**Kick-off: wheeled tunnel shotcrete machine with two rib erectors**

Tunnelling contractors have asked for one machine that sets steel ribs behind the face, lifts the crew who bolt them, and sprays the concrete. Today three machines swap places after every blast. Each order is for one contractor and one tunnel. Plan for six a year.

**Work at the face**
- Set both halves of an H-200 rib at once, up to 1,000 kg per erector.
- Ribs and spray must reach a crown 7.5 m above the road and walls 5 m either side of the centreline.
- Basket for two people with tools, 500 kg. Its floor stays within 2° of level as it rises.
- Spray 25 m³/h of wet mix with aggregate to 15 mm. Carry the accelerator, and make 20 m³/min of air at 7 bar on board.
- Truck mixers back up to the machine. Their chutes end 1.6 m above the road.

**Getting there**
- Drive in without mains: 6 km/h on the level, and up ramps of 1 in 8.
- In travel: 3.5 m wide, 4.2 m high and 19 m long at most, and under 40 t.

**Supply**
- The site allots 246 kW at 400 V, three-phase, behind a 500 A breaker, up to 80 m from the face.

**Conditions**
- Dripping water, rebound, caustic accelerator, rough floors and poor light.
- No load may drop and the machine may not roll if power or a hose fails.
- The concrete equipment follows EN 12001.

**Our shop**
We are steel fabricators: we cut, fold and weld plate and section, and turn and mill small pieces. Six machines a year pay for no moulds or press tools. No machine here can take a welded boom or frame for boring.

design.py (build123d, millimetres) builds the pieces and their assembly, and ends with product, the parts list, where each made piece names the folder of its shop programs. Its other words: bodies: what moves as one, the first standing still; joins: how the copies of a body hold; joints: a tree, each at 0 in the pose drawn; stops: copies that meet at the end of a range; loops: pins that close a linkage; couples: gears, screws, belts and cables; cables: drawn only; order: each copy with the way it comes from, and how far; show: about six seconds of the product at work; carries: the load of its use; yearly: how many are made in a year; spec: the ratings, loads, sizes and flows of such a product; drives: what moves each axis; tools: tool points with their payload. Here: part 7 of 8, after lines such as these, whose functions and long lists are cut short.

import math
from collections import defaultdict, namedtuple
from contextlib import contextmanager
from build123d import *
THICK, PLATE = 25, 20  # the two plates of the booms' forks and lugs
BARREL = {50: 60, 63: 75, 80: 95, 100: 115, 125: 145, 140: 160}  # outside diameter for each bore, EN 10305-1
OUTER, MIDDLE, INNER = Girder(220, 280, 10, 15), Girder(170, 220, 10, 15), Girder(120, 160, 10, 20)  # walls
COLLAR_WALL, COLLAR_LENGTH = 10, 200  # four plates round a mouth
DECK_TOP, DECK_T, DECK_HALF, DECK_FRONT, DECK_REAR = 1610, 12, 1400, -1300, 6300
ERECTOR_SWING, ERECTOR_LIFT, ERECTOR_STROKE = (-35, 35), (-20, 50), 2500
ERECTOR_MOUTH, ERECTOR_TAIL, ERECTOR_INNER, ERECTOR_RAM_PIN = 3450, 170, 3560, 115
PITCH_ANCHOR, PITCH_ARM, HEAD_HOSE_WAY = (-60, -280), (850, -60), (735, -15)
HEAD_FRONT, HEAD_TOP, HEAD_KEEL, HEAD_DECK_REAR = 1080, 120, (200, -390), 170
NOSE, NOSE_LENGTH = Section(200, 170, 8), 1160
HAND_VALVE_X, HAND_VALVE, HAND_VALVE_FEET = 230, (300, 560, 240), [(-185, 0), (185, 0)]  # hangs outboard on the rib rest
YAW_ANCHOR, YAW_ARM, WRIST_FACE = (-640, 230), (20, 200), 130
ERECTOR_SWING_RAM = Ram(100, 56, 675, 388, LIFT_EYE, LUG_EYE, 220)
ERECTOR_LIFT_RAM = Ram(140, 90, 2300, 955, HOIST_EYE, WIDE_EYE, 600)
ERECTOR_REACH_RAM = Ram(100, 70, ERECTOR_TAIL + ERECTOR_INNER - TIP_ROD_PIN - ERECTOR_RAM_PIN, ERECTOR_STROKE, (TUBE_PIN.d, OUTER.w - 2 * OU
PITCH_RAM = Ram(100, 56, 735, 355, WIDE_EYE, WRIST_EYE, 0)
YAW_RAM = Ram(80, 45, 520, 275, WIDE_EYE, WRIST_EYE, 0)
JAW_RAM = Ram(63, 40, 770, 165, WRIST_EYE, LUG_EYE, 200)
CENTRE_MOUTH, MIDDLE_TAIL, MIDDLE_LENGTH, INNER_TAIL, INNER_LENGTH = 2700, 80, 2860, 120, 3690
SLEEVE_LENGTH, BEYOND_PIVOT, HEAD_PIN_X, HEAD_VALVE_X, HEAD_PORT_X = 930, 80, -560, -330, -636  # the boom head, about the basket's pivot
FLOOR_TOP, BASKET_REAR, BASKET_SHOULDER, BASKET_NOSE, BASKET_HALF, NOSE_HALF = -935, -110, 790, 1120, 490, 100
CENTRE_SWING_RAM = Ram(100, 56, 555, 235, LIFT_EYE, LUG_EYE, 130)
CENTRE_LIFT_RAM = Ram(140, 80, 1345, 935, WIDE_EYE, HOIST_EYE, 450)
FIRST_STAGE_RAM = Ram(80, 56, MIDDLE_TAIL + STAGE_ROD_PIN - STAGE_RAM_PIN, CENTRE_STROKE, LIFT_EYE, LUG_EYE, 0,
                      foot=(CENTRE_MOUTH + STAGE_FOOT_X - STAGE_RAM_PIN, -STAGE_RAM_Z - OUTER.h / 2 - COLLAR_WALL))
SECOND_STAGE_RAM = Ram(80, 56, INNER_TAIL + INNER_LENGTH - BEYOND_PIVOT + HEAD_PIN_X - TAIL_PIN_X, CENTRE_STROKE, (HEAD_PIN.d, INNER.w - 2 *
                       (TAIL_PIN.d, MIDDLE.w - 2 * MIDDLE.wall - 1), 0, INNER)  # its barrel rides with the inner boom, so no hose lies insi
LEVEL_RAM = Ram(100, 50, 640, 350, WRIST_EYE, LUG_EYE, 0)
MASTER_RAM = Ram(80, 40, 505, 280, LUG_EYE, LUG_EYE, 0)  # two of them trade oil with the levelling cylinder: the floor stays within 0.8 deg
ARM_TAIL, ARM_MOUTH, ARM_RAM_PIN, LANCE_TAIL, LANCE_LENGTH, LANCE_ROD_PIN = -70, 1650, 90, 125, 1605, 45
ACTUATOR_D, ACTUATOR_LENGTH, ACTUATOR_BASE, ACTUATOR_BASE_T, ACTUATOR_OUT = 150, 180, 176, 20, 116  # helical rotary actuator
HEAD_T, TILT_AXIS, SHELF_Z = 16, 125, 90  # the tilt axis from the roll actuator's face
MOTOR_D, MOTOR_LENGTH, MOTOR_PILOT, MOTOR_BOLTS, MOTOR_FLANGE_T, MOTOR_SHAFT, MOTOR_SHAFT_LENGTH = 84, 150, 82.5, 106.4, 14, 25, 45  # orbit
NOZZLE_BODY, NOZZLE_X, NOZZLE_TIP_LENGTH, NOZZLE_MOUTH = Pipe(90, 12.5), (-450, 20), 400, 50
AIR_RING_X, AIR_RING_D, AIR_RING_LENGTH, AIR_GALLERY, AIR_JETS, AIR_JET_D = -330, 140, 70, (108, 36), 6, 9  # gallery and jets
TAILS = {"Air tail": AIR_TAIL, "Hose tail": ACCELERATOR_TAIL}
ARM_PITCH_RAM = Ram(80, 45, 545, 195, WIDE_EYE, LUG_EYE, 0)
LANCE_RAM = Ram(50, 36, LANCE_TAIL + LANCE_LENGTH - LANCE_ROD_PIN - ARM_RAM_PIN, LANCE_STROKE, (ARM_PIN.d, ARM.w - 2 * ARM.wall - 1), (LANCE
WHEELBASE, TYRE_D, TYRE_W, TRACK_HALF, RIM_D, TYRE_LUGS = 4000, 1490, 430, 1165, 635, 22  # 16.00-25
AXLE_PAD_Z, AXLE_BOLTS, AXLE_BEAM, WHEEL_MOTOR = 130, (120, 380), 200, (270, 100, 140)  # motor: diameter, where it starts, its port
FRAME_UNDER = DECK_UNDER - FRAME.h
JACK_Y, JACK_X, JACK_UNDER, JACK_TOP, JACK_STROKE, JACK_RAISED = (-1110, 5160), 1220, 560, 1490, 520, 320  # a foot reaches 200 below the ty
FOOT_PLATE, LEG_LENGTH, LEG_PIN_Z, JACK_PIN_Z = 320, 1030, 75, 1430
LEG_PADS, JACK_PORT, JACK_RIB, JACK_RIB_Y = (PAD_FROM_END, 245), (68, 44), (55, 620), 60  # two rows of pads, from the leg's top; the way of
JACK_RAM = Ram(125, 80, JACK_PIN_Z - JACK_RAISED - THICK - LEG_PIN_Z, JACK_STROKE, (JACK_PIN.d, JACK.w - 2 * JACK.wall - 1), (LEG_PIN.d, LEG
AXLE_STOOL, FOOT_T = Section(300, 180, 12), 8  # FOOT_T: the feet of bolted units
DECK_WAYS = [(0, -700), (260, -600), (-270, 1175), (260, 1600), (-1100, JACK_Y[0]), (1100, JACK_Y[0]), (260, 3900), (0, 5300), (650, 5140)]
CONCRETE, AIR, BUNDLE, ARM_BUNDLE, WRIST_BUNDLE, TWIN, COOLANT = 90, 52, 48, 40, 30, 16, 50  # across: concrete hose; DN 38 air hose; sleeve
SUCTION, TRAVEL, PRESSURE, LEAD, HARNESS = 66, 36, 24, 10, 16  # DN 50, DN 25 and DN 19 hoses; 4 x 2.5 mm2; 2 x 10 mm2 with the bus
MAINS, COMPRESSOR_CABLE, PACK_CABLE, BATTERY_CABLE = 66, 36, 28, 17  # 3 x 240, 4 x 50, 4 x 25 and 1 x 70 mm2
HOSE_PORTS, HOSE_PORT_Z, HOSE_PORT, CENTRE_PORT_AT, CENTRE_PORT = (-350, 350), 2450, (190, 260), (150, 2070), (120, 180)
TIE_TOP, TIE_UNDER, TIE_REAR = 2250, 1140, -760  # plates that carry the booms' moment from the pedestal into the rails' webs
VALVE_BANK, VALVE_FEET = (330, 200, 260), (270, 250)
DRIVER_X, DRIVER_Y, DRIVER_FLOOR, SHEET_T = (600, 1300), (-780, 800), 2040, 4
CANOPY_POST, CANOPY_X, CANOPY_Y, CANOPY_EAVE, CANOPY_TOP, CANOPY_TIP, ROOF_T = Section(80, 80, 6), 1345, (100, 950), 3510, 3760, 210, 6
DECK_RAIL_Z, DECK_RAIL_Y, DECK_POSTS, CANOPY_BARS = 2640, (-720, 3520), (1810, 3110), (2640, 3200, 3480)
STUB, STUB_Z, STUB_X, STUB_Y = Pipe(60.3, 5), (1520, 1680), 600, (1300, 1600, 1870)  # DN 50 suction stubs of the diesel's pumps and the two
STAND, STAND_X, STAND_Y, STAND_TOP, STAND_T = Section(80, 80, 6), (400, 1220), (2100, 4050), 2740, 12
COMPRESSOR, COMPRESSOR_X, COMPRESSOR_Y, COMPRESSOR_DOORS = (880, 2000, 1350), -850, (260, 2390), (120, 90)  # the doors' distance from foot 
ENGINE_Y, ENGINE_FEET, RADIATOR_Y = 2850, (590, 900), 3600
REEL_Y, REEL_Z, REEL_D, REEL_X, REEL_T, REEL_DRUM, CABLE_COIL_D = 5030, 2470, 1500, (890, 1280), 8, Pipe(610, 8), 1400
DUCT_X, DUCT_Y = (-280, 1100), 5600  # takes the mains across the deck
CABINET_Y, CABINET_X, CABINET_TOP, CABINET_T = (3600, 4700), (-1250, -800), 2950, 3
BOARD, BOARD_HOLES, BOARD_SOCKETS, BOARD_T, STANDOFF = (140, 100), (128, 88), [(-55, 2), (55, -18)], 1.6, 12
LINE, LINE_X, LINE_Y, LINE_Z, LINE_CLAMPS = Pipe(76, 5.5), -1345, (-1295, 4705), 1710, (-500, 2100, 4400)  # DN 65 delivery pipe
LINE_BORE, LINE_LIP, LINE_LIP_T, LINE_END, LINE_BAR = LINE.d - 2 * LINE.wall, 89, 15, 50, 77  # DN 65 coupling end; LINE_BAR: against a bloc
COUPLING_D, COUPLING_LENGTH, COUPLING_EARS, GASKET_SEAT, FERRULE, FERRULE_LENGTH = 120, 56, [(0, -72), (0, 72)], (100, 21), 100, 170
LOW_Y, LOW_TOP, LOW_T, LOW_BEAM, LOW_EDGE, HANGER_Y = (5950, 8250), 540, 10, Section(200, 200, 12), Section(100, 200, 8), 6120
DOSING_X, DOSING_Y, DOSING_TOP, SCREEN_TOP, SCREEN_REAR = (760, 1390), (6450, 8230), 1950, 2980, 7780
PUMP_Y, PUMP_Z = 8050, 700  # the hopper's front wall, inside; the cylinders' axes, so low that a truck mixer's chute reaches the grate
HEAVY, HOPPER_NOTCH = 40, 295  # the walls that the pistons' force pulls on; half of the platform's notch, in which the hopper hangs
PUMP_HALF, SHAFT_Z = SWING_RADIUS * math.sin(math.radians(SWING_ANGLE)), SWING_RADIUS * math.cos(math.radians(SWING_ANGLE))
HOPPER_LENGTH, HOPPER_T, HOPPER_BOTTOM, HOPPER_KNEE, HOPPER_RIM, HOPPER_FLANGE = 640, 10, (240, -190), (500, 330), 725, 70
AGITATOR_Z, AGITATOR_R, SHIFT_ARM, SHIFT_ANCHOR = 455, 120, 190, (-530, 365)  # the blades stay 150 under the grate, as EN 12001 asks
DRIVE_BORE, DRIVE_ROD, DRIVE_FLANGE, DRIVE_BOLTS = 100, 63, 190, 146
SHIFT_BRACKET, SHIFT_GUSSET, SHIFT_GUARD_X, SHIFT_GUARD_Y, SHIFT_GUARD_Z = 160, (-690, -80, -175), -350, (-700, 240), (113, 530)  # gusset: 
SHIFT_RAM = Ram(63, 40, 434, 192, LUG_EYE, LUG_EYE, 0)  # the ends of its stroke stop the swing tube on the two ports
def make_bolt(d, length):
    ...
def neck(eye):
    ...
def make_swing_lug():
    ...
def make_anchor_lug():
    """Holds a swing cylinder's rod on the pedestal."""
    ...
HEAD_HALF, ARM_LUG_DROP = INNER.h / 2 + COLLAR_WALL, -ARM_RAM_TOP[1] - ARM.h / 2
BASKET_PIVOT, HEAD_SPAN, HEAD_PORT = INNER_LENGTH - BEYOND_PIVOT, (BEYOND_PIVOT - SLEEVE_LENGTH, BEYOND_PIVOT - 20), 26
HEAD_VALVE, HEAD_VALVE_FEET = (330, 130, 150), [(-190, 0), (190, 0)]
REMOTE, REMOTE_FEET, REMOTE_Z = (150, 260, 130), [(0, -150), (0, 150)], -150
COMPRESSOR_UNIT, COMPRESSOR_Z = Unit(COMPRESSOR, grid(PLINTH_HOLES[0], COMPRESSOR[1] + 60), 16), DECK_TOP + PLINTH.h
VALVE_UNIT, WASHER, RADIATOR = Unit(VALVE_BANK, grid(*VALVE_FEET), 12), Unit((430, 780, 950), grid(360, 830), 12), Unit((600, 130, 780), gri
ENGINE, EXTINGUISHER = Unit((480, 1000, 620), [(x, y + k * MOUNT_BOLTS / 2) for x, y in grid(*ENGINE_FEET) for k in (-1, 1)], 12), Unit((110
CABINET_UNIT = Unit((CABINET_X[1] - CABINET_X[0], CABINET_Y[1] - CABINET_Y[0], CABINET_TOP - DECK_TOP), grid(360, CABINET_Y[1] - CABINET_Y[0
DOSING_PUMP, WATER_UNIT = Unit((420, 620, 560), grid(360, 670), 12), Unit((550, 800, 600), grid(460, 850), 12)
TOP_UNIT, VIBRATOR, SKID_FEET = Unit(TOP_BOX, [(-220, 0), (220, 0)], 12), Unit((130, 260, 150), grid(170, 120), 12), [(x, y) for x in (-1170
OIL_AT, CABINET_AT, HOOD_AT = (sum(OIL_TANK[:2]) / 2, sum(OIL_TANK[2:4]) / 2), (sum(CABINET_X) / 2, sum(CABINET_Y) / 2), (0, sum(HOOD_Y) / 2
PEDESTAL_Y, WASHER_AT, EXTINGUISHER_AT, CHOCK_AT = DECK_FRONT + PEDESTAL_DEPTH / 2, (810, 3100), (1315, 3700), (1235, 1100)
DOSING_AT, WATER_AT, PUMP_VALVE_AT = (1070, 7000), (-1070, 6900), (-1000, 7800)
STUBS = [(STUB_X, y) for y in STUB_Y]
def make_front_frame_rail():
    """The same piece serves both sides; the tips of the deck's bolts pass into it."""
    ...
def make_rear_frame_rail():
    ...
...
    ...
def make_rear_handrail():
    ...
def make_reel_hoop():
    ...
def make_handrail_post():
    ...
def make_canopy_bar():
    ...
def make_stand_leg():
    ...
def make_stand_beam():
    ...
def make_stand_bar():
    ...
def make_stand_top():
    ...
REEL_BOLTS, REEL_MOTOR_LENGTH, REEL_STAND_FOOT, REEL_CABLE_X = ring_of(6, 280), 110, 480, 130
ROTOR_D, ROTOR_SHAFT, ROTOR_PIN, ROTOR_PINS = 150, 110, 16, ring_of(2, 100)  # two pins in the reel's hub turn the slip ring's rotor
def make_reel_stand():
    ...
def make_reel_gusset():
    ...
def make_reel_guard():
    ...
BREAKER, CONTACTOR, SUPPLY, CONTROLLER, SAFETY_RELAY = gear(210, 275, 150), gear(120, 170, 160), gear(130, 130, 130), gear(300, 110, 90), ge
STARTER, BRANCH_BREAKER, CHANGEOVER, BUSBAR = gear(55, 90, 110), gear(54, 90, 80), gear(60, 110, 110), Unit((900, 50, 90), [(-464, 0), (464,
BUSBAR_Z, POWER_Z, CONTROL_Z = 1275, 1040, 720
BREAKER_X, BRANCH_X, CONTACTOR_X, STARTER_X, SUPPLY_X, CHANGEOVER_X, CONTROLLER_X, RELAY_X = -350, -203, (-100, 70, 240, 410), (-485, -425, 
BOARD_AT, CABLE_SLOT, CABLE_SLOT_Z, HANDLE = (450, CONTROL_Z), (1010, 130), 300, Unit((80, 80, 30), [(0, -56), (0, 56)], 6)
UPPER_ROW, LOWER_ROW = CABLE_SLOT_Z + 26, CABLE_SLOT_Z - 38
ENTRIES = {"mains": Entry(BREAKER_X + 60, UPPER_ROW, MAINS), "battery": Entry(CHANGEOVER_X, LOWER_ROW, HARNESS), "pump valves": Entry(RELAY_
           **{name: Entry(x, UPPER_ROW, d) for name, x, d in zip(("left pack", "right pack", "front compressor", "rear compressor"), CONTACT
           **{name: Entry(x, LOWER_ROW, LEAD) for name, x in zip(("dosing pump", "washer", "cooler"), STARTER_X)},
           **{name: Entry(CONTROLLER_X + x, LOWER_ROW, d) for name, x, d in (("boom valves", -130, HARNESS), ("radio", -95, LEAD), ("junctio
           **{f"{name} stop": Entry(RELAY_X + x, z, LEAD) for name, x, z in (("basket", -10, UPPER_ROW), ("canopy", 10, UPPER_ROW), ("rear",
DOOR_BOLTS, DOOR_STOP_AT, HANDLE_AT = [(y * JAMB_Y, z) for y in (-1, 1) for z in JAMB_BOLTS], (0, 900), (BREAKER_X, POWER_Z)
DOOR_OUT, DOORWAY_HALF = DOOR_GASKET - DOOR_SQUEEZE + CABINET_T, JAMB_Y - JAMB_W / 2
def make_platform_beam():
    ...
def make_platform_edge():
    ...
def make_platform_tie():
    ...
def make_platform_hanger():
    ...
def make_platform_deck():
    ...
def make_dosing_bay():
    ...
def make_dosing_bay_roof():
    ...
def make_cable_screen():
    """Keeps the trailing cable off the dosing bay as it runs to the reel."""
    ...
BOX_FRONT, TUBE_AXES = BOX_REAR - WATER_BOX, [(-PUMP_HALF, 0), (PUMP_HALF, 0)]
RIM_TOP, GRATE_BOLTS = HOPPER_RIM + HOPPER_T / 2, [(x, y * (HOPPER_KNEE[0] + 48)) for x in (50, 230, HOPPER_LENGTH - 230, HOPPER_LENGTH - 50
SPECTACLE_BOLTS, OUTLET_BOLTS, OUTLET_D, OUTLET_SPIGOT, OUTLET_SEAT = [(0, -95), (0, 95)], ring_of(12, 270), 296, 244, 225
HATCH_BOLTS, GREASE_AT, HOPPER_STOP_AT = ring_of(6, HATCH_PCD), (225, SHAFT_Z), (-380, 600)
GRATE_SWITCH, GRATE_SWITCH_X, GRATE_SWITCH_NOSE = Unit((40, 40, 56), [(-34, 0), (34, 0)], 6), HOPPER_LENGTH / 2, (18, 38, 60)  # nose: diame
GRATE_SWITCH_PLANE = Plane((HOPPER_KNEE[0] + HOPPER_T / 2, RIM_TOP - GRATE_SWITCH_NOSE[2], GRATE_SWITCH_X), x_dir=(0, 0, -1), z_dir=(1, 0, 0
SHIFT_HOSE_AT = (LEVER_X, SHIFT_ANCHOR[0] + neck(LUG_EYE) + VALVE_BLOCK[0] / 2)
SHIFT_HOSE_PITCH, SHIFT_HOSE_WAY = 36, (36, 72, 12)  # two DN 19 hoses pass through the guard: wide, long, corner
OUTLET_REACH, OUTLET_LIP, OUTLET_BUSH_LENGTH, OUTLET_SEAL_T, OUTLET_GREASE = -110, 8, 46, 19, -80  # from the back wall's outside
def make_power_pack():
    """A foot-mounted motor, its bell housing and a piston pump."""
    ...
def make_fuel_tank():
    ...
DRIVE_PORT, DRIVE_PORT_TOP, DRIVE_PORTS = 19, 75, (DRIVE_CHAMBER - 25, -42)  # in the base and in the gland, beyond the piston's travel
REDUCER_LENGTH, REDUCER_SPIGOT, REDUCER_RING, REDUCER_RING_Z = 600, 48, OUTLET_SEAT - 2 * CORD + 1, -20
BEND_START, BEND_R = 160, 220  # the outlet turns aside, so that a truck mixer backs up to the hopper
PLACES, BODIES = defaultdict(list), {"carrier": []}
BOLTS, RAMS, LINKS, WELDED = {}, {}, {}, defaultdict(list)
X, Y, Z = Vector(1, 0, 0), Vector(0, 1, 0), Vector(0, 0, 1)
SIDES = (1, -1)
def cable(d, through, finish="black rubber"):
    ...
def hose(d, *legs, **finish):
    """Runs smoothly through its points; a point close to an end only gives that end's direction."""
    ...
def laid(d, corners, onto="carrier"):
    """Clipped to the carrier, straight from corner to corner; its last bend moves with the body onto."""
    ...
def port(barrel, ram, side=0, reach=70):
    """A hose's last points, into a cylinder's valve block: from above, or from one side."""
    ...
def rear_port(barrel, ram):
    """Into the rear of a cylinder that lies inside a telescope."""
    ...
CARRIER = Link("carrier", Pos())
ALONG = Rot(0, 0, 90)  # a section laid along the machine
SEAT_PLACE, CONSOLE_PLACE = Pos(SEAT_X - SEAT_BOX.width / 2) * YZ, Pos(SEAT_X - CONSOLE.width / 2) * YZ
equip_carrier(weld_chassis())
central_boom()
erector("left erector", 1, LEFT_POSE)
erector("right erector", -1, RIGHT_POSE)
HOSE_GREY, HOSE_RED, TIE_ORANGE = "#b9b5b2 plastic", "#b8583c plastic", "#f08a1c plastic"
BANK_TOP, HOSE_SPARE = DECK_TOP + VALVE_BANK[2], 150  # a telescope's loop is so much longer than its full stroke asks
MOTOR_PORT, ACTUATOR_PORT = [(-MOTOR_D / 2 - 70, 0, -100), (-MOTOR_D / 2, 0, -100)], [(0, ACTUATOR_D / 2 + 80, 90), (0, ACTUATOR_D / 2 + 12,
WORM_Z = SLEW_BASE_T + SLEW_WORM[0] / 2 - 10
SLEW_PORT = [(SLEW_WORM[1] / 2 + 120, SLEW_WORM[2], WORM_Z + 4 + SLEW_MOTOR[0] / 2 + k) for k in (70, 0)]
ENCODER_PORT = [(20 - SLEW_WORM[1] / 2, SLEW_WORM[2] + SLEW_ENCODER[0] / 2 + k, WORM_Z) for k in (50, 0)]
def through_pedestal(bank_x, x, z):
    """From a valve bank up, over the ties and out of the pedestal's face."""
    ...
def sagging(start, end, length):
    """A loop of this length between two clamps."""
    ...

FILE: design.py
def erector_hoses(name, s, loop):
    """loop: how far ahead of the swing axis the bundle hangs."""
    c = CARRIER
    post, outer, inner, head, wrist, gripper = (LINKS[f"{name} {link}"] for link in ("post", "outer boom", "inner boom", "head", "wrist", "gripper"))
    barrel, slew = lambda joint: LINKS[f"{name} {joint} barrel"], LINKS[f"{name} roll drive"]
    valve_x, (w, drop, depth) = HEAD_FRONT + PLATE + HAND_VALVE_X, HAND_VALVE
    clamps = (ERECTOR_MOUTH - 300, ERECTOR_INNER - 250)
    reach = ERECTOR_TAIL + ERECTOR_STROKE + clamps[1] - clamps[0]
    hose(BUNDLE, through_pedestal(s * 755, s * 385, 2420), c.via((s * 450, -1560, 2300), (s * 540, -1740, 1950)),
         post.via((400, -s * 380, 1690), (0.75 * loop, 0, 1640), (loop, s * 280, 1850), (loop + 100, s * 300, 2250)),
         outer.via((loop + 60, s * 240, -110), (1700, s * 150, 0), (2500, s * 150, 0)), sagging(outer.via((clamps[0], s * 175, -60)), inner.via((clamps[1], s * 170, -120)), reach + HOSE_SPARE),
         head.via((40, s * 250, -90), (380, s * 250, -450), (800, s * 230, -470), (1080, s * 220, -440), (valve_x - w / 2 + 30, s * 220, -440)))
    hose(TWIN, through_pedestal(s * 673, s * 410, 2500), c.via((s * 480, -1650, 2500)), post.via((520, -s * 520, 2250)), port(barrel("swing"), ERECTOR_SWING_RAM))
    hose(TWIN, through_pedestal(s * 838, s * 380, 2550), c.via((s * 480, -1470, 2680)), outer.via((-290, -s * 130, 130), (-120, 0, 95), (30, 0, 90)), rear_port(barrel("reach"), ERECTOR_REACH_RAM))
    hose(LEAD, through_pedestal(s * 797, s * 345, 2550), c.via((s * 455, -1480, 2705)), outer.via((-305, -s * 135, 155), (-125, s * 15, 100), (30, s * 15, 90)),
         rear_port(barrel("reach").at(Pos(0, s * 15)), ERECTOR_REACH_RAM))  # its end switch
    hose(TWIN, outer.via((2500, s * 150, 0), (2640, s * 190, -120)), barrel("lift").via((180, s * 170, 100)), port(barrel("lift"), ERECTOR_LIFT_RAM, s))
    hose(TWIN, head.via((valve_x - w / 2, s * 250, -15), (valve_x - 330, s * 260, -15), (HEAD_HOSE_WAY[0] + 40, s * 240, HEAD_HOSE_WAY[1]), (HEAD_HOSE_WAY[0], s * 140, HEAD_HOSE_WAY[1])), port(barrel("pitch"), PITCH_RAM, -s, 40))
    top = lambda x, y: head.via((valve_x + x, s * y, NOSE.h / 2 - 20), (valve_x + x, s * y, NOSE.h / 2 + 40))
    hose(TWIN, top(-100, 180), head.via((1100, s * 190, 165), (620, s * 190, 120), (260, s * 330, 160), (110, s * 410, 300)), port(barrel("yaw"), YAW_RAM))
    branch = wrist.via((WRIST_FACE + 10, s * 175, -140))  # a clamp on the slew seat's edge: the yaw's service loop hangs behind it, the roll's ahead
    hose(WRIST_BUNDLE, top(20, 290), head.via((1190, s * 320, 240), (1000, s * 390, 80), (830, s * 410, -130), (610, s * 400, -110), (480, s * 310, 70)), wrist.via((-10, s * 200, -200)), branch)
    to_motor = wrist.via(*([] if s > 0 else [(100, -70, -190), (105, 70, -205)]), (240, 165, -170))  # the motor is on the left of both wrists
    hose(TWIN, branch, to_motor, wrist.via((360, 180, -170), (385, 265, -135)), slew.via(*SLEW_PORT))
    hose(LEAD, branch, to_motor, slew.via((190, 130, 135), (60, 205, 110), (-60, 270, WORM_Z), *ENCODER_PORT))
    hose(TWIN, branch, wrist.via((300, s * 165, -205), (440, s * 300, -270)), gripper.via((400, s * 370, -120), (430, s * 220, 0), (560, s * 95, -60), (800, s * 90, -100), (1000, s * 150, -220)),
         port(barrel("jaw"), JAW_RAM, s))

def centre_hoses():
    """The bundle and the levelling hose hang from a chain on the middle boom, in a loop for each stage."""
    c = CARRIER
    post, outer, middle, inner, basket, arm, lance = (LINKS[name] for name in ("boom post", "outer boom", "middle boom", "inner boom", "basket", "spray arm", "lance"))
    tip, valve_top, levelling = inner.at(Pos(BASKET_PIVOT)), HEAD_HALF + HEAD_VALVE[2], LINKS["basket levelling barrel"]
    hanger = middle.via((MIDDLE_LENGTH - 200, -MIDDLE.w / 2 - 70, -330))
    loops = [*outer.via((1400, -165, -40), (2060, -165, -30), (2320, -240, -80)), *middle.via((930, -500, -220), (1080, -700, -350), (1400, -600, -370), (1850, -430, -270), (2300, -270, -270)), *hanger,
             *inner.via((2320, -300, -560), (2600, -560, -700), (2640, -760, -480), (2480, -560, -200)), *tip.via((-980, -260, -60))]
    hose(BUNDLE, c.via((CENTRE_PORT_AT[0] - 6, PEDESTAL_Y + 20, BANK_TOP), (CENTRE_PORT_AT[0] - 6, PEDESTAL_Y + 20, BANK_TOP + 50), (CENTRE_PORT_AT[0], DECK_FRONT + 10, CENTRE_PORT_AT[1]), (270, -1600, 1960)),
         post.via((290, 300, 1770), (560, 160, 1720), (720, -110, 1960)), outer.via((800, -190, -330)), loops,
         tip.via((-780, -110, 110), (-640, -50, 180), (HEAD_VALVE_X - HEAD_VALVE[0] / 2 - 50, -30, valve_top - 60), (HEAD_VALVE_X - HEAD_VALVE[0] / 2, -30, valve_top - 60)))
    hose(8, middle.via((MIDDLE_LENGTH - 120, -MIDDLE.w / 2 - COLLAR_WALL, -80), (MIDDLE_LENGTH - 130, -MIDDLE.w / 2 - 50, -120)), [(middle.name, hanger[0][1] + Z * BUNDLE / 2)], finish="zinc steel")
    masters = [LINKS[f"{side} master barrel"] for side in ("left", "right")]
    hose(TWIN, port(masters[1], MASTER_RAM)[::-1], outer.via((260, -190, 200), (260, 190, 200)), port(masters[0], MASTER_RAM))
    start, end = outer.via((560, -380, -170), (620, -356, -166)), basket.via((BASKET_REAR - 12, -95, -240), (BASKET_REAR - 12, -95, -300))  # unions at the levelling line's ends
    hose(TWIN + 8, port(masters[1], MASTER_RAM, -1)[::-1], outer.via((220, -480, -120)), start[:1], finish=HOSE_RED)
    hose(TWIN + 8, start, outer.via((900, -240, -150)), [(body, p + Z * 38) for body, p in loops], tip.via((-620, -230, -130), (-440, -380, -70)), basket.via((-240, -360, -90), (-145, -170, -130)), end, finish=HOSE_RED)
    hose(TWIN + 8, end[1:], basket.via((-165, -90, -475), (-45, -5, -560)), port(levelling, LEVEL_RAM, 0, 50), finish=HOSE_RED)
    hose(TWIN, through_pedestal(62, 320, 2540)[:2], c.via((260, -1100, 2480), (320, -1300, 2540), (420, -1600, 2450)), post.via((380, 500, 2230)), port(LINKS["boom swing barrel"], CENTRE_SWING_RAM))
    hose(TWIN, post.via((720, -110, 1960), (690, -190, 2120)), port(LINKS["boom lift barrel"], CENTRE_LIFT_RAM, 1))
    hose(TWIN, outer.via((800, -190, -330), (860, -170, -300)), port(LINKS["boom first stage barrel"], FIRST_STAGE_RAM, 1))
    hose(LEAD, outer.via((800, -190, -330), (795, -150, -345)), port(LINKS["boom first stage barrel"], FIRST_STAGE_RAM))  # its end switch
    rear = HEAD_VALVE_X - HEAD_VALVE[0] / 2
    hose(TWIN, tip.via((rear, 30, valve_top - 25), (rear - 50, 30, valve_top - 25), (HEAD_PORT_X, 0, HEAD_HALF + 30)), port(LINKS["boom second stage barrel"], SECOND_STAGE_RAM, 0, 20))
    flank = lambda x, s: tip.via((HEAD_VALVE_X + x, s * HEAD_VALVE[1] / 2, valve_top - 90), (HEAD_VALVE_X + x, s * 170, valve_top - 110))
    hose(TWIN, flank(-20, -1), tip.via((-480, -230, 20), (-620, -230, -130)))  # the trim valve is teed into the levelling line
    hose(LEAD, tip.via((HEAD_VALVE_X + 100, 0, valve_top), (HEAD_VALVE_X + 115, 0, valve_top + 40)), basket.via((60, 0, 210), (300, 0, 150), (380, 0, 50), (380, 0, REMOTE_Z + REMOTE[1] / 2)))
    root, wrist, fork = arm.via((-40, -260, -60)), lance.via((LANCE_LENGTH - 60, -160, -40)), basket.via((250, 320, -1060))
    table = LINKS["turntable"]  # the service loop between the clamps fork and root winds round behind it as the arm swings out
    swing_loop = [*basket.via((620, 400, -1100)), *table.holding(*(basket.point(p) for p in ((1020, 540, -1100), (1240, 470, -1310), (1150, 240, -1380))))]
    hose(ARM_BUNDLE, tip.via((HEAD_VALVE_X - 130, HEAD_VALVE[1] / 2, valve_top - 60), (HEAD_VALVE_X - 130, 120, valve_top - 60), (-490, 280, 30), (-560, 280, -280)),
         basket.via((-400, 280, -720), (-200, 300, -1050)), fork, swing_loop, root,
         arm.via((100, -310, -400), (270, -220, -530), (470, -160, -390), (610, -150, -40), (880, -140, 20), (1140, -200, -330), (1420, -240, -520), (1640, -220, -310)), wrist)
    slew = LINKS["arm swing drive"]
    hose(TWIN, fork, basket.via((400, 280, -1130)), slew.via(*SLEW_PORT))
    hose(LEAD, fork, basket.via((600, 360, -1020), (900, 330, -1010)), slew.via(*ENCODER_PORT))
    hose(TWIN, root, arm.via((-20, -200, -260)), port(LINKS["arm pitch barrel"], ARM_PITCH_RAM, 1))
    hose(LEAD, root, arm.via((0, -215, -275)), port(LINKS["arm pitch barrel"].at(Pos(20)), ARM_PITCH_RAM, 1))  # its stroke sensor
    hose(TWIN, root, arm.via((-190, -200, -20), (-200, -50, 55), (-80, 0, 60), (10, 0, 60)), rear_port(LINKS["arm slide barrel"], LANCE_RAM))
    hose(TWIN, wrist, lance.via((LANCE_LENGTH + 40, -170, 130)), LINKS["nozzle roll drive"].via(*ACTUATOR_PORT))
    bracket = LINKS["roll bracket"].at(Pos(ACTUATOR_LENGTH))
    branch = bracket.via((HEAD_T / 2, -90, -15))  # a clamp on the roll plate's edge: the roll's service loop lies beside it, the tilt's below
    hose(WRIST_BUNDLE, wrist, lance.via((LANCE_LENGTH - 90, -330, -30), (LANCE_LENGTH, -460, 0), (LANCE_LENGTH + 160, -450, 20)), bracket.via((40, -290, 10)), branch)
    hose(TWIN, branch, bracket.via((140, -150, -10), (280, -120, 0)), LINKS["nozzle tilt drive"].via(*ACTUATOR_PORT))
    hose(TWIN, branch, bracket.via((-70, -190, -90), (-210, -140, -180), (-210, 30, -195)), LINKS["nozzle orbit drive"].via(*MOTOR_PORT))


def tie(stop, way, r=82):
    """A strap round the three hoses."""
    body, centre = stop
    ring = Plane(centre - Z * 24, z_dir=way)
    turned_by = lambda vector, k: vector.rotate(Axis((0, 0, 0), way), 90 * k)
    cable(18, [(body, ring.origin + turned_by(ring.x_dir, k) * r, turned_by(ring.y_dir, k)) for k in range(5)], TIE_ORANGE)


def spray_hoses():
    """Concrete, air and accelerator hang from a chain on the boom's head: the loop ahead of it serves the spray arm's whole reach, the one behind the boom's."""
    c, inner, basket, arm, jet = CARRIER, LINKS["inner boom"], LINKS["basket"], LINKS["spray arm"], LINKS["jet"]
    chain = inner.point(BASKET_PIVOT + HEAD_SPAN[0] + 5, 0, -HEAD_HALF)
    hanger, inlet, pipe_end = Vector(chain.X, chain.Y, 1890), NOZZLE_X[0] - LINE_END - FERRULE_LENGTH, LINE_Y[0] - LINE_END - FERRULE_LENGTH
    loops = [*arm.holding((-1650, -7370, 1430)), *basket.holding((-950, -7880, 1440), (-350, -8030, 1520), (100, -7700, 1740)), *inner.holding((80, -7150, 1860), hanger, (-100, -6090, 1800)),
             *c.via((-350, -5140, 1465), (-600, -4260, 1080), (-900, -3120, 720), (-1100, -2010, 470), (-1260, -1480, 540), (-1560, -1330, 850), (-1920, -1270, 900), (-2130, -1480, 620),
                    (-1900, -1900, 380), (-1480, -2380, 500), (-1280, -2480, 950), (-1320, -2180, 1420))]
    hose(CONCRETE, jet.via((inlet, 0, 0), (inlet - 60, 0, 0)), arm.holding((-1180, -6720, 2400), (-1680, -6800, 2080), (-1930, -7000, 1680)), loops,
         c.via((LINE_X, pipe_end - 60, LINE_Z), (LINE_X, pipe_end, LINE_Z)), finish=HOSE_GREY)
    cable(14, [(inner.name, p, -Z) for p in (chain, hanger + Z * CONCRETE / 2)], "zinc steel")
    for k in (0, 2, 4, 8, 12):
        tie(loops[k], loops[k + 1][1] - loops[max(k - 1, 0)][1])
    for size, d, k, way in zip(TAILS.values(), (AIR, 28), (0, 1), SUPPLY_ENDS):
        tail, beside = (-Z).rotate(Axis.X, size.angle), Vector(46 * k - 22, 0, -68)
        sag = {3: 70 + 90 * k, 5: 120, 6: 190, 7: 140}  # between the straps
        hose(d, jet.via(*(X * AIR_RING_X + tail * (AIR_RING_D / 2 + r) for r in (70, 130))),
             arm.holding(*[(-560, -6450, 2150), (-900, -6700, 1720), (-1500, -6700, 1430), (-1850, -7000, 1370)] if k else [(-760, -6300, 2200), (-1200, -6500, 1800), (-1750, -6650, 1520), (-1900, -7020, 1400)]),
             [(body, p + beside - Z * sag.get(n, 0)) for n, (body, p) in enumerate(loops)], c.via(*way))


def rear_hoses():
    c, pipe_end = CARRIER, LINE_Y[1] + LINE_END + FERRULE_LENGTH
    outlet = Vector(-BEND_R - REDUCER_LENGTH - FERRULE_LENGTH, PUMP_Y + HOPPER_LENGTH + 2 * PLATE + BEND_START + BEND_R, PUMP_Z + SHAFT_Z)
    hose(CONCRETE, c.via(outlet, outlet - X * 60, outlet + Vector(-290, -120, 90), (LINE_X - 30, 8500, 1250), (LINE_X, 7800, 1560), (LINE_X, 6800, LINE_Z),
                         (LINE_X, pipe_end + 60, LINE_Z), (LINE_X, pipe_end, LINE_Z)), finish=HOSE_GREY)
    x, top = sum(REEL_X) / 2, REEL_Z + (CABLE_COIL_D + MAINS) / 2
    hose(MAINS, c.via((x, REEL_Y, top), (x, REEL_Y + 60, top), (x, 6450, 3060), (1150, 7500, 2500), (1250, 8250, 2030), (1330, 8900, 1750), (1350, 9000, 1250), (1300, 8600, 1000), (1300, DOSING_Y[1] + 60, 1000), (1300, DOSING_Y[1] + SHEET_T / 2, 1000)))
    entry = LINKS["reel"].via(*[(REEL_MOTOR_LENGTH + REEL_CABLE_X, 0, d / 2) for d in (REEL_DRUM.d, ROTOR_D)])
    cable(MAINS, [(*point, -Z) for point in entry])


SILL_Z, EAVE_Z = COMPRESSOR_Z + COMPRESSOR_DOORS[0] / 2, COMPRESSOR_Z + COMPRESSOR[2] - COMPRESSOR_DOORS[1] / 2  # lines enter the compressors below and above their doors
SUPPLY_ENDS = [[(-1440, -1750, 1740), (-1430, -1200, SILL_Z), (-1500, -700, SILL_Z), (-1520, -380, SILL_Z), (-1350, -190, SILL_Z), (COMPRESSOR_X - COMPRESSOR[0] / 2, -180, SILL_Z)],
               [(-1260, -1800, 1720), (LINE_X, -1300, 1830), (LINE_X, -700, 1800), (LINE_X, 2100, 1800), (LINE_X, 4400, 1810), (LINE_X, 4900, 1830), (LINE_X + 90, 5700, 1720), (-900, 6400, 1660), (0, 6700, 1400),
                (600, DOSING_AT[1], 900), (800, DOSING_AT[1], 850), (DOSING_AT[0] - DOSING_PUMP.size[0] / 2, DOSING_AT[1], 850)]]
erector_hoses("left erector", 1, 1080)
erector_hoses("right erector", -1, 780)
centre_hoses()
spray_hoses()
rear_hoses()


def on_wall(x, z, out):
    """A point in the cabinet, from its place on the back wall."""
    return (CABINET_X[1] - CABINET_T / 2 - out, CABINET_AT[1] - x, DECK_TOP + FOOT_T + z)


def leaving(name, start, out, lane, *corners, through=()):
    """From the height start in the cabinet down and out through the transit, and on along corners; lane: where it then lies under the deck."""
    x, z, d = ENTRIES[name]
    _, y, height = on_wall(x, z, out)
    under = [(lane[0], y, height), (lane[0], y, lane[1]), (lane[0], corners[0][1], lane[1])] if lane else []
    return d, list(dict.fromkeys(map(tuple, (*through, on_wall(x, start, out), on_wall(x, z, out), *under, *corners))))


def underside(unit, z):
    return z - unit.size[1] / 2


def aft(k, x, z):
    """From the frame's rear end down to the platform, and along it in the k-th lane to the pump's valves."""
    y, lane, turn, end, low = 6400, -770 + 30 * k, 7400 + 30 * k, PUMP_VALVE_AT[0] + VALVE_BANK[0] * (k - 3.5) / 8, LOW_TOP + 40
    return [(x, y, z), (lane, y, z), (lane, y, low), (lane, turn, low), (end, turn, low), (end, PUMP_VALVE_AT[1] - VALVE_BANK[1] / 2, low)]


def forward(x, low, high):
    """From under the deck up to the central valve bank."""
    return [(x, DECK_WAYS[0][1], low), (x, DECK_WAYS[0][1], high), (x, PEDESTAL_Y + VALVE_BANK[1] / 2, high)]


def to_driver(x, low, high):
    """From under the deck up, and into the room under the driver's floor."""
    return [(x, RISER_Y, low), (x, RISER_Y, high)]


def to_dash(x, z):
    """Up inside the console, to what stands on the dash."""
    dash = Plane(CONSOLE_PLACE * DASH_PLANE.location)
    end = dash.origin + X * x
    return [(end.X, RISER_Y, z), end + dash.z_dir * (RISER_Y - end.Y) / dash.z_dir.Y, end]


def wheel_hoses():
    """Each sleeve holds both lines of a wheel motor, its drain and its brake's line."""
    z = FRAME_UNDER - PLATE - 103
    for axle_name, y, way in (("front", 0, 1), ("rear", WHEELBASE, -1)):
        for s, side in ((1, "left"), (-1, "right")):
            face = WHEELBASE / 2 - way * DIVIDER.size[1] / 2
            knuckle = LINKS[f"{axle_name} {side} knuckle"].via(*[(WHEEL_MOTOR[2], 0, WHEEL_MOTOR[0] / 2 + k) for k in (50, 0)])
            hose(BUNDLE, CARRIER.via((s * 130, face, z), (s * 130, face - way * 50, z), (s * 130, y + way * 1150, z), (s * 260, y + way * 600, z + 10), (s * 530, y + way * 290, 1025), (s * 790, y + way * 100, 1060)), knuckle)


def pump_hoses():
    pump = CARRIER.at(Pos(0, PUMP_Y, PUMP_Z) * ALONG)
    x, y = HOPPER_LENGTH + PLATE + OUTLET_GREASE, GREASE_AT[0]
    laid(8, [pump.point(*p, SHAFT_Z) for p in ((HOPPER_LENGTH, y), (x, y), (x, OUTLET_SPIGOT / 2))])  # grease for the outlet's bush
    for out in (-SHIFT_HOSE_PITCH / 2, SHIFT_HOSE_PITCH / 2):  # the shift cylinder's two hoses, one arching over the other
        x, y = PUMP_VALVE_AT[0] + VALVE_BANK[0] * 2.5 / 8, PUMP_VALVE_AT[1] + out
        hose(PRESSURE, CARRIER.via((x, y, LOW_TOP + VALVE_BANK[2]), (x, y, 1000), (x + 150 - out, y, 1400 + out), (-300, y, 1650 + out)),
             pump.via(*[(SHIFT_HOSE_AT[0], SHIFT_HOSE_AT[1] + aside - out, SHIFT_GUARD_Z[1] + z) for aside, z in ((330, 370 + out), (70, 210 + out), (0, 20))]),
             port(LINKS["swing tube barrel"].at(Pos(-out)), SHIFT_RAM))


CONTACTOR_UNDER, STARTER_UNDER, CONTROLLER_UNDER, RELAY_UNDER = underside(CONTACTOR, POWER_Z), underside(STARTER, CONTROL_Z), underside(CONTROLLER, CONTROL_Z), underside(SAFETY_RELAY, CONTROL_Z)
HOPPER_STOP_Z, VIBRATOR_TOP = PUMP_Z + HOPPER_STOP_AT[1], PUMP_Z + RIM_TOP + DECK_T + VIBRATOR.size[2]
(BASE_PORT_Y, GLAND_PORT_Y), PORT_Z = (PUMP_Y + BOX_FRONT - HEAVY + x for x in DRIVE_PORTS), PUMP_Z + DRIVE_PORT_TOP
JACK_HOSE_X, JACK_HOSE_Z, JACK_VALVE_Z = JACK_X + JACK_PORT[0], JACK_TOP + PLATE + 55, JACK_PIN_Z - neck(JACK_RAM.rear) - 1
FRONT_JACK_WAY, BESIDE = ((880, BANK_TOP), (880, 1950), (1100, 1950), (1100, JACK_HOSE_Z), (JACK_HOSE_X, JACK_HOSE_Z), (JACK_HOSE_X, JACK_VALVE_Z)), (TWIN + LEAD) / 2
LOOM, REAR_LOOM, MAINS_Y = -255, -230, on_wall(ENTRIES["mains"].x, 0, 0)[1]
POWER_RUNS = [
    (MAINS, [(1345, REEL_Y, 2390), (1345, REEL_Y, 1660), (1345, DUCT_Y, 1660), (-520, DUCT_Y, 1660), (-520, 5050, 1660), (-520, 4780, 1944), (-520, MAINS_Y, 1944),
             *[on_wall(ENTRIES["mains"].x, z, out) for z, out in ((UPPER_ROW, 225), (680, 225), (underside(BREAKER, POWER_Z), 115))]]),  # slip ring to breaker
    *[(d, [on_wall(x, POWER_Z + unit.size[1] / 2, 54), on_wall(x, underside(BUSBAR, BUSBAR_Z), 54)]) for d, x, unit in  # the busbar's links
      ((MAINS, BREAKER_X, BREAKER), (HARNESS, BRANCH_X, BRANCH_BREAKER), *[(COMPRESSOR_CABLE, x, CONTACTOR) for x in CONTACTOR_X])],
    *[(LEAD, [on_wall(BRANCH_X + 12 * k - 18, underside(BRANCH_BREAKER, POWER_Z), 50), on_wall(BRANCH_X + 12 * k - 18, 868 - 14 * k, 50), on_wall(x, 868 - 14 * k, 50), on_wall(x, top, 50)])
      for k, (x, top) in enumerate([*[(x, CONTROL_Z + STARTER.size[1] / 2) for x in STARTER_X], (SUPPLY_X - 40, CONTROL_Z + SUPPLY.size[1] / 2)])],  # from the branch breaker
    leaving("left pack", CONTACTOR_UNDER, 140, (-285, 1430), (-285, 1690, 935), (860, 1690, 935)),
    leaving("right pack", CONTACTOR_UNDER, 140, (-310, 1465), (-310, 1550, 935), (-878, 1550, 935)),
    leaving("front compressor", CONTACTOR_UNDER, 140, (-285, 1550), (-285, 1160, SILL_Z), (-410, 1160, SILL_Z)),
    leaving("rear compressor", CONTACTOR_UNDER, 140, None, (-560, 3740, 1944), (-560, COMPRESSOR_Y[1] + COMPRESSOR[1] / 2, 1944)),
    leaving("dosing pump", STARTER_UNDER, 80, (-300, 1585), (-300, 6340, 1320), (970, 6340, 1320), (970, 7000, 1320), (970, 7000, 1250)),
    leaving("washer", STARTER_UNDER, 80, (-240, 1585), (220, 3900, 1585), (220, 3900, 1680), (700, 3900, 1680), (700, 3490, 1680)),
    leaving("cooler", STARTER_UNDER, 80, (-275, 1585), (0, 5300, 1585), (0, 5300, 1700), (0, 5100, 1700))]
CONTROL_RUNS = [
    (HARNESS, [(-688, 2600, 900), (-600, 2600, 900), (-600, 2820, 900), (-100, 2820, 900), (-100, 2700, 900), (-100, 2700, 1180)]),  # batteries and alternator
    *[(BATTERY_CABLE, [(-688, y, 900), (-270, y, 900), (-270, y, 1320), (-195, y, 1320)]) for y in (2440, 2480)],  # plus and minus of the diesel's starter
    leaving("battery", underside(CHANGEOVER, CONTROL_Z), 60, (-316, 1412), (-316, 2700, 960), (-688, 2700, 960)),
    *[(d, [on_wall(a, za, 60), on_wall(a, z, 60), on_wall(b, z, 60), on_wall(b, zb, 60)]) for d, a, za, b, zb, z in (
        (HARNESS, SUPPLY_X - 10, 785, CHANGEOVER_X + 10, 775, 850),  # supply to changeover
        (HARNESS, CHANGEOVER_X + 22, 775, CONTROLLER_X - 90, 775, 850),  # changeover to controller
        (LEAD, CONTROLLER_X + 120, 775, RELAY_X - 10, 775, 830),  # controller to safety relay
        (LEAD, RELAY_X + 10, 775, CONTACTOR_X[3] + 45, CONTACTOR_UNDER, 830))],  # the contactors' coils
    (LEAD, [on_wall(CONTROLLER_X + 80, 775, 60), on_wall(CONTROLLER_X + 80, 860, 60), on_wall(BOARD_AT[0] - 55, 860, 60), on_wall(BOARD_AT[0] - 55, CONTROL_Z, 60), on_wall(BOARD_AT[0] - 55, CONTROL_Z, STANDOFF + BOARD_T)]),  # driver board
    leaving("pump valves", 520, 80, (-255, 1560), *aft(3, -255, 1560)[1:], through=[on_wall(BOARD_AT[0] + 55, z, out) for z, out in ((CONTROL_Z - 18, STANDOFF + BOARD_T), (CONTROL_Z - 18, 80), (520, 80))]),
    leaving("pump bank", CONTROLLER_UNDER, 65, (-275, 1485), (-275, 4100, 1485), (-205, 4700, 1580), *aft(7, -205, 1580)),
    leaving("boom valves", CONTROLLER_UNDER, 65, (LOOM, 1508), (LOOM, -400, 1508), *forward(-20, 1508, 1800)),
    leaving("basket stop", RELAY_UNDER, 60, (LOOM, 1568), (LOOM, -400, 1568), *forward(20, 1568, 1840)),
    leaving("radio", CONTROLLER_UNDER, 60, (LOOM, 1522), (LOOM, -430, 1522), (0, -745, 1522), (0, -745, 1900), (60, -825, 2000), (60, -825, 2900), (60, -985, 2900)),
    leaving("junction box", CONTROLLER_UNDER, 60, (LOOM, 1533), (LOOM, -740, 1080), (600, -740, 1080), (600, -740, 1180), (600, -1200, 1180), (840, -1200, 1180), (840, -1300, 1180), (840, -1300, 1120)),
    leaving("dash", CONTROLLER_UNDER, 60, (LOOM, 1544), (LOOM, -480, 1544), *to_driver(315, 1544, 1660), *to_dash(DASH_PANEL_AT[0], 1660)),
    leaving("beacon", CONTROLLER_UNDER, 60, (LOOM, 1555), (260, 1550, 1555), (260, 1550, 1700), (420, 1225, 1700), (420, 1225, 2620), (960, 1225, 2620)),
    leaving("engine stop", RELAY_UNDER, 100, (REAR_LOOM, 1560), (REAR_LOOM, 3350, 1560)),
    leaving("canopy stop", RELAY_UNDER, 60, (LOOM, 1579), (LOOM, -500, 1579), (300, -630, 1579), (300, -630, STOP_LEAD_Z), (1230, -630, STOP_LEAD_Z), (1230, CANOPY_Y[0], STOP_LEAD_Z),
            (CANOPY_X, CANOPY_Y[0], STOP_LEAD_Z), (CANOPY_X, CANOPY_Y[0], STOP_Z + 6), (CANOPY_X, CANOPY_Y[0] + CANOPY_POST.w / 2, STOP_Z + 6)),
    (LEAD, [(CANOPY_X, y, z) for y, z in ((CANOPY_Y[0] + CANOPY_POST.w / 2, STOP_Z - 6), (CANOPY_Y[0] - 12, STOP_Z - 6), (CANOPY_Y[0] - 12, CANOPY_BARS[0]), (CANOPY_Y[1], CANOPY_BARS[0]),
                                          (CANOPY_Y[1], STOP_Z), (CANOPY_Y[1] + CANOPY_POST.w / 2, STOP_Z))]),  # stop circuit, on to the rear post
    leaving("rear stop", RELAY_UNDER, 100, (REAR_LOOM, 1585), (REAR_LOOM, 6360, 1280), (1100, 6360, 1280), (1100, 6520, 1280), (1340, 6520, 1280), (1340, 7150, 1280), (1340, 7150, 1170), (1390, 7150, 1170)),
    (LEAD, [(1390, 7150, 1150), (1340, 7150, 1150), (1340, 7150, 550), (1340, 7500, 550), (700, 7500, 550), (700, 8100, 550), *[(x, y, HOPPER_STOP_Z) for x, y in ((700, 8100), (540, 8100), (540, 8735), (414, 8735))]]),  # on to the hopper
    (LEAD, [*[(x, y, HOPPER_STOP_Z) for x, y in ((346, 8725), (-540, 8725), (-540, 8370))], (-540, 8370, PUMP_Z + GRATE_SWITCH_PLANE.origin.Y - GRATE_SWITCH.size[1] / 2)]),  # and to its grate
    (LEAD, [on_wall(RELAY_X, CONTROL_Z, 120), on_wall(RELAY_X, CONTROL_Z, 380), on_wall(0, CONTROL_Z, 380), on_wall(*DOOR_STOP_AT, 380), on_wall(*DOOR_STOP_AT, CABINET_UNIT.size[0] - CABINET_T / 2 + DOOR_OUT)]),  # and to the door
    (LEAD, [(SEAT_X + 200, -521, 2626), (SEAT_X + 200, RISER_Y, 2520), (SEAT_X + 200, RISER_Y, 1680), *to_driver(220, 1585, 1680)[::-1], (220, 1740, 1585), (220, 1740, 940), (220, 1920, 940), (180, 1920, 940)]),  # parking brake
    (LEAD, [(-1080, 7900, 620), (-1080, 8120, 620), (-600, 8120, 620), *[(x, y, VIBRATOR_TOP + 74) for x, y in ((-600, 8120), (0, 8120), (0, 8200))], (0, 8200, VIBRATOR_TOP)]),  # vibrator
    *[(LEAD, [(s * x, JACK_Y[0] - BESIDE, z) for x, z in FRONT_JACK_WAY]) for s in SIDES],  # the front jacks' pressure switches
    *[(LEAD, [*[(s * JACK_HOSE_X, y, z) for y, z in ((JACK_Y[1] - BESIDE, JACK_VALVE_Z), (JACK_Y[1] - BESIDE, JACK_HOSE_Z + 20), (5500, JACK_HOSE_Z + 20), (5700, 1460))], (s * 1000, 6100, 1460), *aft(k, s * 1000, 1460)])
      for s, k in ((1, 5.5), (-1, 4.5))],  # and the rear ones'
    *[(LEAD, [(-835, 7720 + s * 6, 590), (-360 + s * 6, 7720 + s * 6, 590), (-360 + s * 6, 6780 + s * 20, 590), (s * PUMP_HALF, 6780 + s * 20, 590), (s * PUMP_HALF, 6780 + s * 20, PUMP_Z - BARREL[DRIVE_BORE] / 2)])
      for s in SIDES],  # the drive cylinders' end switches
    (LEAD, [(-60, -985, 2900), (-60, -920, 2900), (-820, -920, 2900), (-820, -920, 3060), (-820, -1015, 3060)]),  # right work lamp
    (LEAD, [(180, -985, 2900), (180, -920, 2900), (820, -920, 2900), (820, -920, 3060), (820, -1015, 3060)]),  # left work lamp
    (LEAD, [(720, -1300, 1120), (720, -1300, 1200), (720, -940, 1200), (720, -940, 1080), (-900, -940, 1080), (-900, -940, 1340), (-900, -1010, 1340)]),  # right headlamp
    (LEAD, [(1000, -1300, 1120), (1000, -1300, 1180), (1080, -1300, 1180), (1080, -940, 1180), (1080, -940, 1340), (900, -940, 1340), (900, -1010, 1340)])]  # left headlamp
FLUID_RUNS = [
    (SUCTION, [(*STUBS[0], STUB_Z[0]), (*STUBS[0], 880), (0, 1300, 880), (0, 1620, 1440), (0, 1970, 1440)]),  # to the diesel's pumps
    (SUCTION, [(*STUBS[1], STUB_Z[0]), (*STUBS[1], 860), (-400, 1600, 860), (-720, 1950, 1040), (-968, 2180, 1040), (-968, 2180, 808)]),  # to the right pack

    (SUCTION, [(*STUBS[2], STUB_Z[0]), (*STUBS[2], 1330), (950, 2180, 1000), (950, 2180, 808)]),  # to the left pack
    (TRAVEL, [(850, 2240, 700), (300, 2240, 700), (300, 2240, 1520), *aft(0, 300, 1520)]),  # left pack to the pump's valves
    (PRESSURE, [(115, 2100, 1440), (265, 2100, 1440), (265, 4400, 1440), (265, 4540, 1520), *aft(1, 265, 1520)]),  # diesel to the pump's valves, for the rear jacks and the reel
    (TRAVEL, [(-28, 5100, 1800), (-28, 5300, 1800), (-28, 5300, 1554), *aft(2, -28, 1554)]),  # the pump's valves to the cooler
    (TRAVEL, [(24, 5100, 1800), (24, 5300, 1800), (24, 5300, 1548), (280, 4600, 1548), (280, 1615, 1548), (280, 1615, 2660), (686, 1711, 2660)]),  # cooler to return filter
    (PRESSURE, [(-868, 2240, 700), (-255, 2240, 700), (-255, 2240, 1400), (-255, 1300, 1400), (-200, 1100, 1520), (-200, -300, 1520), *forward(-50, 1520, 1720)]),  # right pack to the booms' valves
    (PRESSURE, [(0, 1970, 1520), *forward(0, 1520, 1760)]),  # diesel to the booms' valves
    (PRESSURE, [*forward(50, 1520, 1720)[::-1], (300, -300, 1520), (300, 1590, 1520), (300, 1590, 2700), (688, 1702, 2700)]),  # the booms' valves to the return filter
    *[(PRESSURE, [(s * 103, PEDESTAL_Y - 40, BANK_TOP), (s * 103, PEDESTAL_Y - 40, TIE_TOP + 40), (s * 632, PEDESTAL_Y - 40, TIE_TOP + 40), (s * 632, PEDESTAL_Y - 40, BANK_TOP)]) for s in SIDES],  # oil and bus to the outer banks
    *[(TWIN, [(s * x, JACK_Y[0], z) for x, z in FRONT_JACK_WAY]) for s in SIDES],  # front jacks
    *[(TWIN, [*[(s * JACK_HOSE_X, y, z) for y, z in ((JACK_Y[1], JACK_VALVE_Z), (JACK_Y[1], JACK_HOSE_Z), (5500, JACK_HOSE_Z), (5700, 1440))], (s * 1000, 6100, 1440), *aft(k, s * 1000, 1440)]) for s, k in ((1, 4), (-1, 5))],  # rear jacks
    (TWIN, [(650, REEL_Y + 42, REEL_Z), (650, 5140, REEL_Z), (650, 5140, 1410), *aft(6, 650, 1410)]),  # reel motor
    *[(TRAVEL, [(x, 2060, 1337), (x, 2060, 1205), (x, 1750, 1205), (x, 1750, 960), (x, 1880, 960)]) for x in (-50, 50)],  # the travel pump's loop
    (TWIN, [(60, 1970, 1510), (60, -440, 1510), *to_driver(240, 1510, 1750), *to_dash(0, 1750)]),  # diesel to the steering unit
    (TWIN, [*to_dash(-22, 1780)[::-1], *to_driver(202, 1545, 1780)[::-1], (202, 360, 1545), (202, 360, 818)], "front steering barrel"),
    (TWIN, [*to_dash(22, 1810)[::-1], *to_driver(258, 1580, 1810)[::-1], (258, 3640, 1580), (-200, 3640, 1580), (-200, 3640, 818)], "rear steering barrel"),
    (TWIN, [(*PEDALS[0], DRIVER_FLOOR), (*PEDALS[0], 1840), (PEDALS[0][0], RISER_Y, 1840), *to_driver(276, 1560, 1840)[::-1], (240, 1760, 1560), (240, 1760, 1030), (240, 1980, 1030), (180, 1980, 1030)]),  # brake pedal to the brake valve
    (TWIN, [(*PEDALS[1], DRIVER_FLOOR), (*PEDALS[1], 1870), (PEDALS[1][0], RISER_Y, 1870), *to_driver(294, 1580, 1870)[::-1], (-60, 1400, 1580), (-60, 1800, 1510), (-60, 1970, 1510)]),  # travel pedal to the travel pump
    (TRAVEL, [(-835, 7760, 620), (-480, 7760, 620), (-480, 6400, 620), (-480, 6400, 980), (PUMP_HALF, 6400, 980), (PUMP_HALF, BASE_PORT_Y, 980), (PUMP_HALF, BASE_PORT_Y, PORT_Z)]),  # left drive cylinder
    (TRAVEL, [(-835, 7840, 620), (-440, 7840, 620), (-440, 6460, 620), (-440, 6460, 900), (-PUMP_HALF, 6460, 900), (-PUMP_HALF, BASE_PORT_Y, 900), (-PUMP_HALF, BASE_PORT_Y, PORT_Z)]),  # right drive cylinder
    (PRESSURE, [(s * PUMP_HALF, GLAND_PORT_Y, z) for s, z in ((1, PORT_Z), (1, 900), (-1, 900), (-1, PORT_Z))]),  # rocking oil between the rod sides: the piston that pumps draws the other back
    (TWIN, [(-835, 7875, 660), (-405, 7875, 660), (-405, GLAND_PORT_Y, 660), (-405, GLAND_PORT_Y, 1000), (0, GLAND_PORT_Y, 1000), (0, GLAND_PORT_Y, 900 + PRESSURE / 2)]),  # tops up and bleeds the rocking oil
    (TWIN, [(-900, 7900, 620), (-900, 8100, 620), (-560, 8100, 620), (-560, 8100, PUMP_Z + AGITATOR_Z), (-560, 8820, PUMP_Z + AGITATOR_Z), (-MOTOR_D / 2, 8820, PUMP_Z + AGITATOR_Z)]),  # agitator motor
    (AIR, [(x, y, EAVE_Z) for x, y in ((-410, 1500), (-220, 1500), (-220, 1120), (-410, 1120))]),  # second compressor into the air line
    (PRESSURE, [(810, 3775, STAND_TOP), (810, 3775, 1760), (290, 3880, 1760), (290, 3880, 1576), (290, 6370, 1576), (1050, 6370, 1576), (1050, 6370, 760), (900, 6520, 760), (900, 6890, 760)]),  # accelerator, suction
    (PRESSURE, [(-1080, 6500, 660), (-1080, 6340, 660), (-1080, 6340, 1548), (235, 6340, 1548), (235, 6180, 1548), (250, 3940, 1548), (250, 3940, 1720), (760, 3900, 1720), (760, 3490, 1720)]),  # water to the washer
    *[(COOLANT, [(x, y, DECK_TOP + z) for y in (ENGINE_Y + ENGINE.size[1] / 2, RADIATOR_Y - RADIATOR.size[1] / 2)]) for x, z in ((100, 575), (200, 90))],  # coolant to the radiator and back
    (TWIN, [(670, 2600, 600), (580, 2600, 600), (580, 2480, 600), (580, 2480, 1060), (580, 2700, 1060), (100, 2700, 1060), (100, 2700, 1180)])]  # fuel
for run in (*POWER_RUNS, *CONTROL_RUNS, *FLUID_RUNS):
    laid(*run)
wheel_hoses()
pump_hoses()


def copies(piece, shape):
    return [place * shape for place in PLACES[piece]]


if __name__ == "__main__":
    assembly = Compound(children=[
        *copies("Front frame rail", make_front_frame_rail()),  # Front frame rail
        *copies("Cross member", make_cross_member()),  # Cross member
        *copies("Rear frame rail", make_rear_frame_rail()),  # Rear frame rail
        *copies("Deck bearer", make_deck_bearer()),  # Deck bearer
        *copies("Axle stool", make_axle_stool()),  # Axle stool
        *copies("Axle seat", make_axle_seat()),  # Axle seat
        *copies("Pendulum plate", make_pendulum_plate()),  # Pendulum plate
        *copies("Transfer seat", make_transfer_seat()),  # Transfer seat
        *copies("Jack beam", make_jack_beam()),  # Jack beam
        *copies("Jack tube", make_jack_tube()),  # Jack tube
        *copies("Jack cap", make_jack_cap()),  # Jack cap
        *copies("Jack rib", make_jack_rib()),  # Jack rib
        *copies("Pedestal tie", make_pedestal_tie()),  # Pedestal tie
        *copies("Front deck", make_front_deck()),  # Front deck
        *copies("Rear deck", make_rear_deck()),  # Rear deck
        *copies("Side box", make_side_box()),  # Side box
        *copies("Box bearer", make_box_bearer()),  # Box bearer
        *copies("Compressor bearer", make_compressor_bearer()),  # Compressor bearer
        *copies("Panel post", make_panel_post()),  # Panel post
        *copies("Front skirt", make_front_skirt()),  # Front skirt
        *copies("Rear skirt", make_rear_skirt()),  # Rear skirt
        *copies("End skirt", make_end_skirt()),  # End skirt
        *copies("Guard wrap", make_guard_wrap()),  # Guard wrap
        *copies("Front guard", make_front_guard()),  # Front guard
        *copies("Guard lid", make_guard_lid()),  # Guard lid
        *copies("Pedestal face", make_pedestal_face()),  # Pedestal face
        *copies("Pedestal rib", make_pedestal_rib()),  # Pedestal rib
        *copies("Pedestal back", make_pedestal_back()),  # Pedestal back
        *copies("Pedestal top", make_pedestal_top()),  # Pedestal top
        *copies("Swing lug", make_swing_lug()),  # Swing lug
        *copies("Anchor lug", make_anchor_lug()),  # Anchor lug
        *copies("Driver deck", make_driver_deck()),  # Driver deck
        *copies("Driver deck end", make_driver_deck_end()),  # Driver deck end
        *copies("Seat box", make_seat_box()),  # Seat box
        *copies("Seat box end", make_seat_box_end()),  # Seat box end
        *copies("Console", make_console()),  # Console
        *copies("Console end", make_console_end()),  # Console end
        *copies("Canopy post", make_canopy_post()),  # Canopy post
        *copies("Canopy bar", make_canopy_bar()),  # Canopy bar
        *copies("Canopy rib", make_canopy_rib()),  # Canopy rib
        *copies("Canopy roof", make_canopy_roof()),  # Canopy roof
        *copies("Front handrail", make_front_handrail()),  # Front handrail
        *copies("Handrail post", make_handrail_post()),  # Handrail post
        *copies("Rear handrail", make_rear_handrail()),  # Rear handrail
        *copies("Stand leg", make_stand_leg()),  # Stand leg
        *copies("Stand beam", make_stand_beam()),  # Stand beam
        *copies("Stand bar", make_stand_bar()),  # Stand bar
        *copies("Stand top", make_stand_top()),  # Stand top
        *copies("Reel stand", make_reel_stand()),  # Reel stand
        *copies("Reel gusset", make_reel_gusset()),  # Reel gusset
        *copies("Reel hoop", make_reel_hoop()),  # Reel hoop
        *copies("Cable duct", make_cable_duct()),  # Cable duct
        *copies("Reel guard", make_reel_guard()),  # Reel guard
        *copies("Platform hanger", make_platform_hanger()),  # Platform hanger
        *copies("Platform deck", make_platform_deck()),  # Platform deck
        *copies("Platform beam", make_platform_beam()),  # Platform beam
        *copies("Platform tie", make_platform_tie()),  # Platform tie
        *copies("Platform edge", make_platform_edge()),  # Platform edge
        *copies("Dosing bay", make_dosing_bay()),  # Dosing bay
        *copies("Dosing bay roof", make_dosing_bay_roof()),  # Dosing bay roof
        *copies("Cable screen", make_cable_screen()),  # Cable screen
        *copies("Power pack", make_power_pack()),  # Power pack
        *copies("Fuel tank", make_fuel_tank()),  # Fuel tank
        *copies("Side door", make_side_door()),  # Side door
        *copies("Bolt M10x16", make_bolt(10, 16)),  # Bolt M10x16
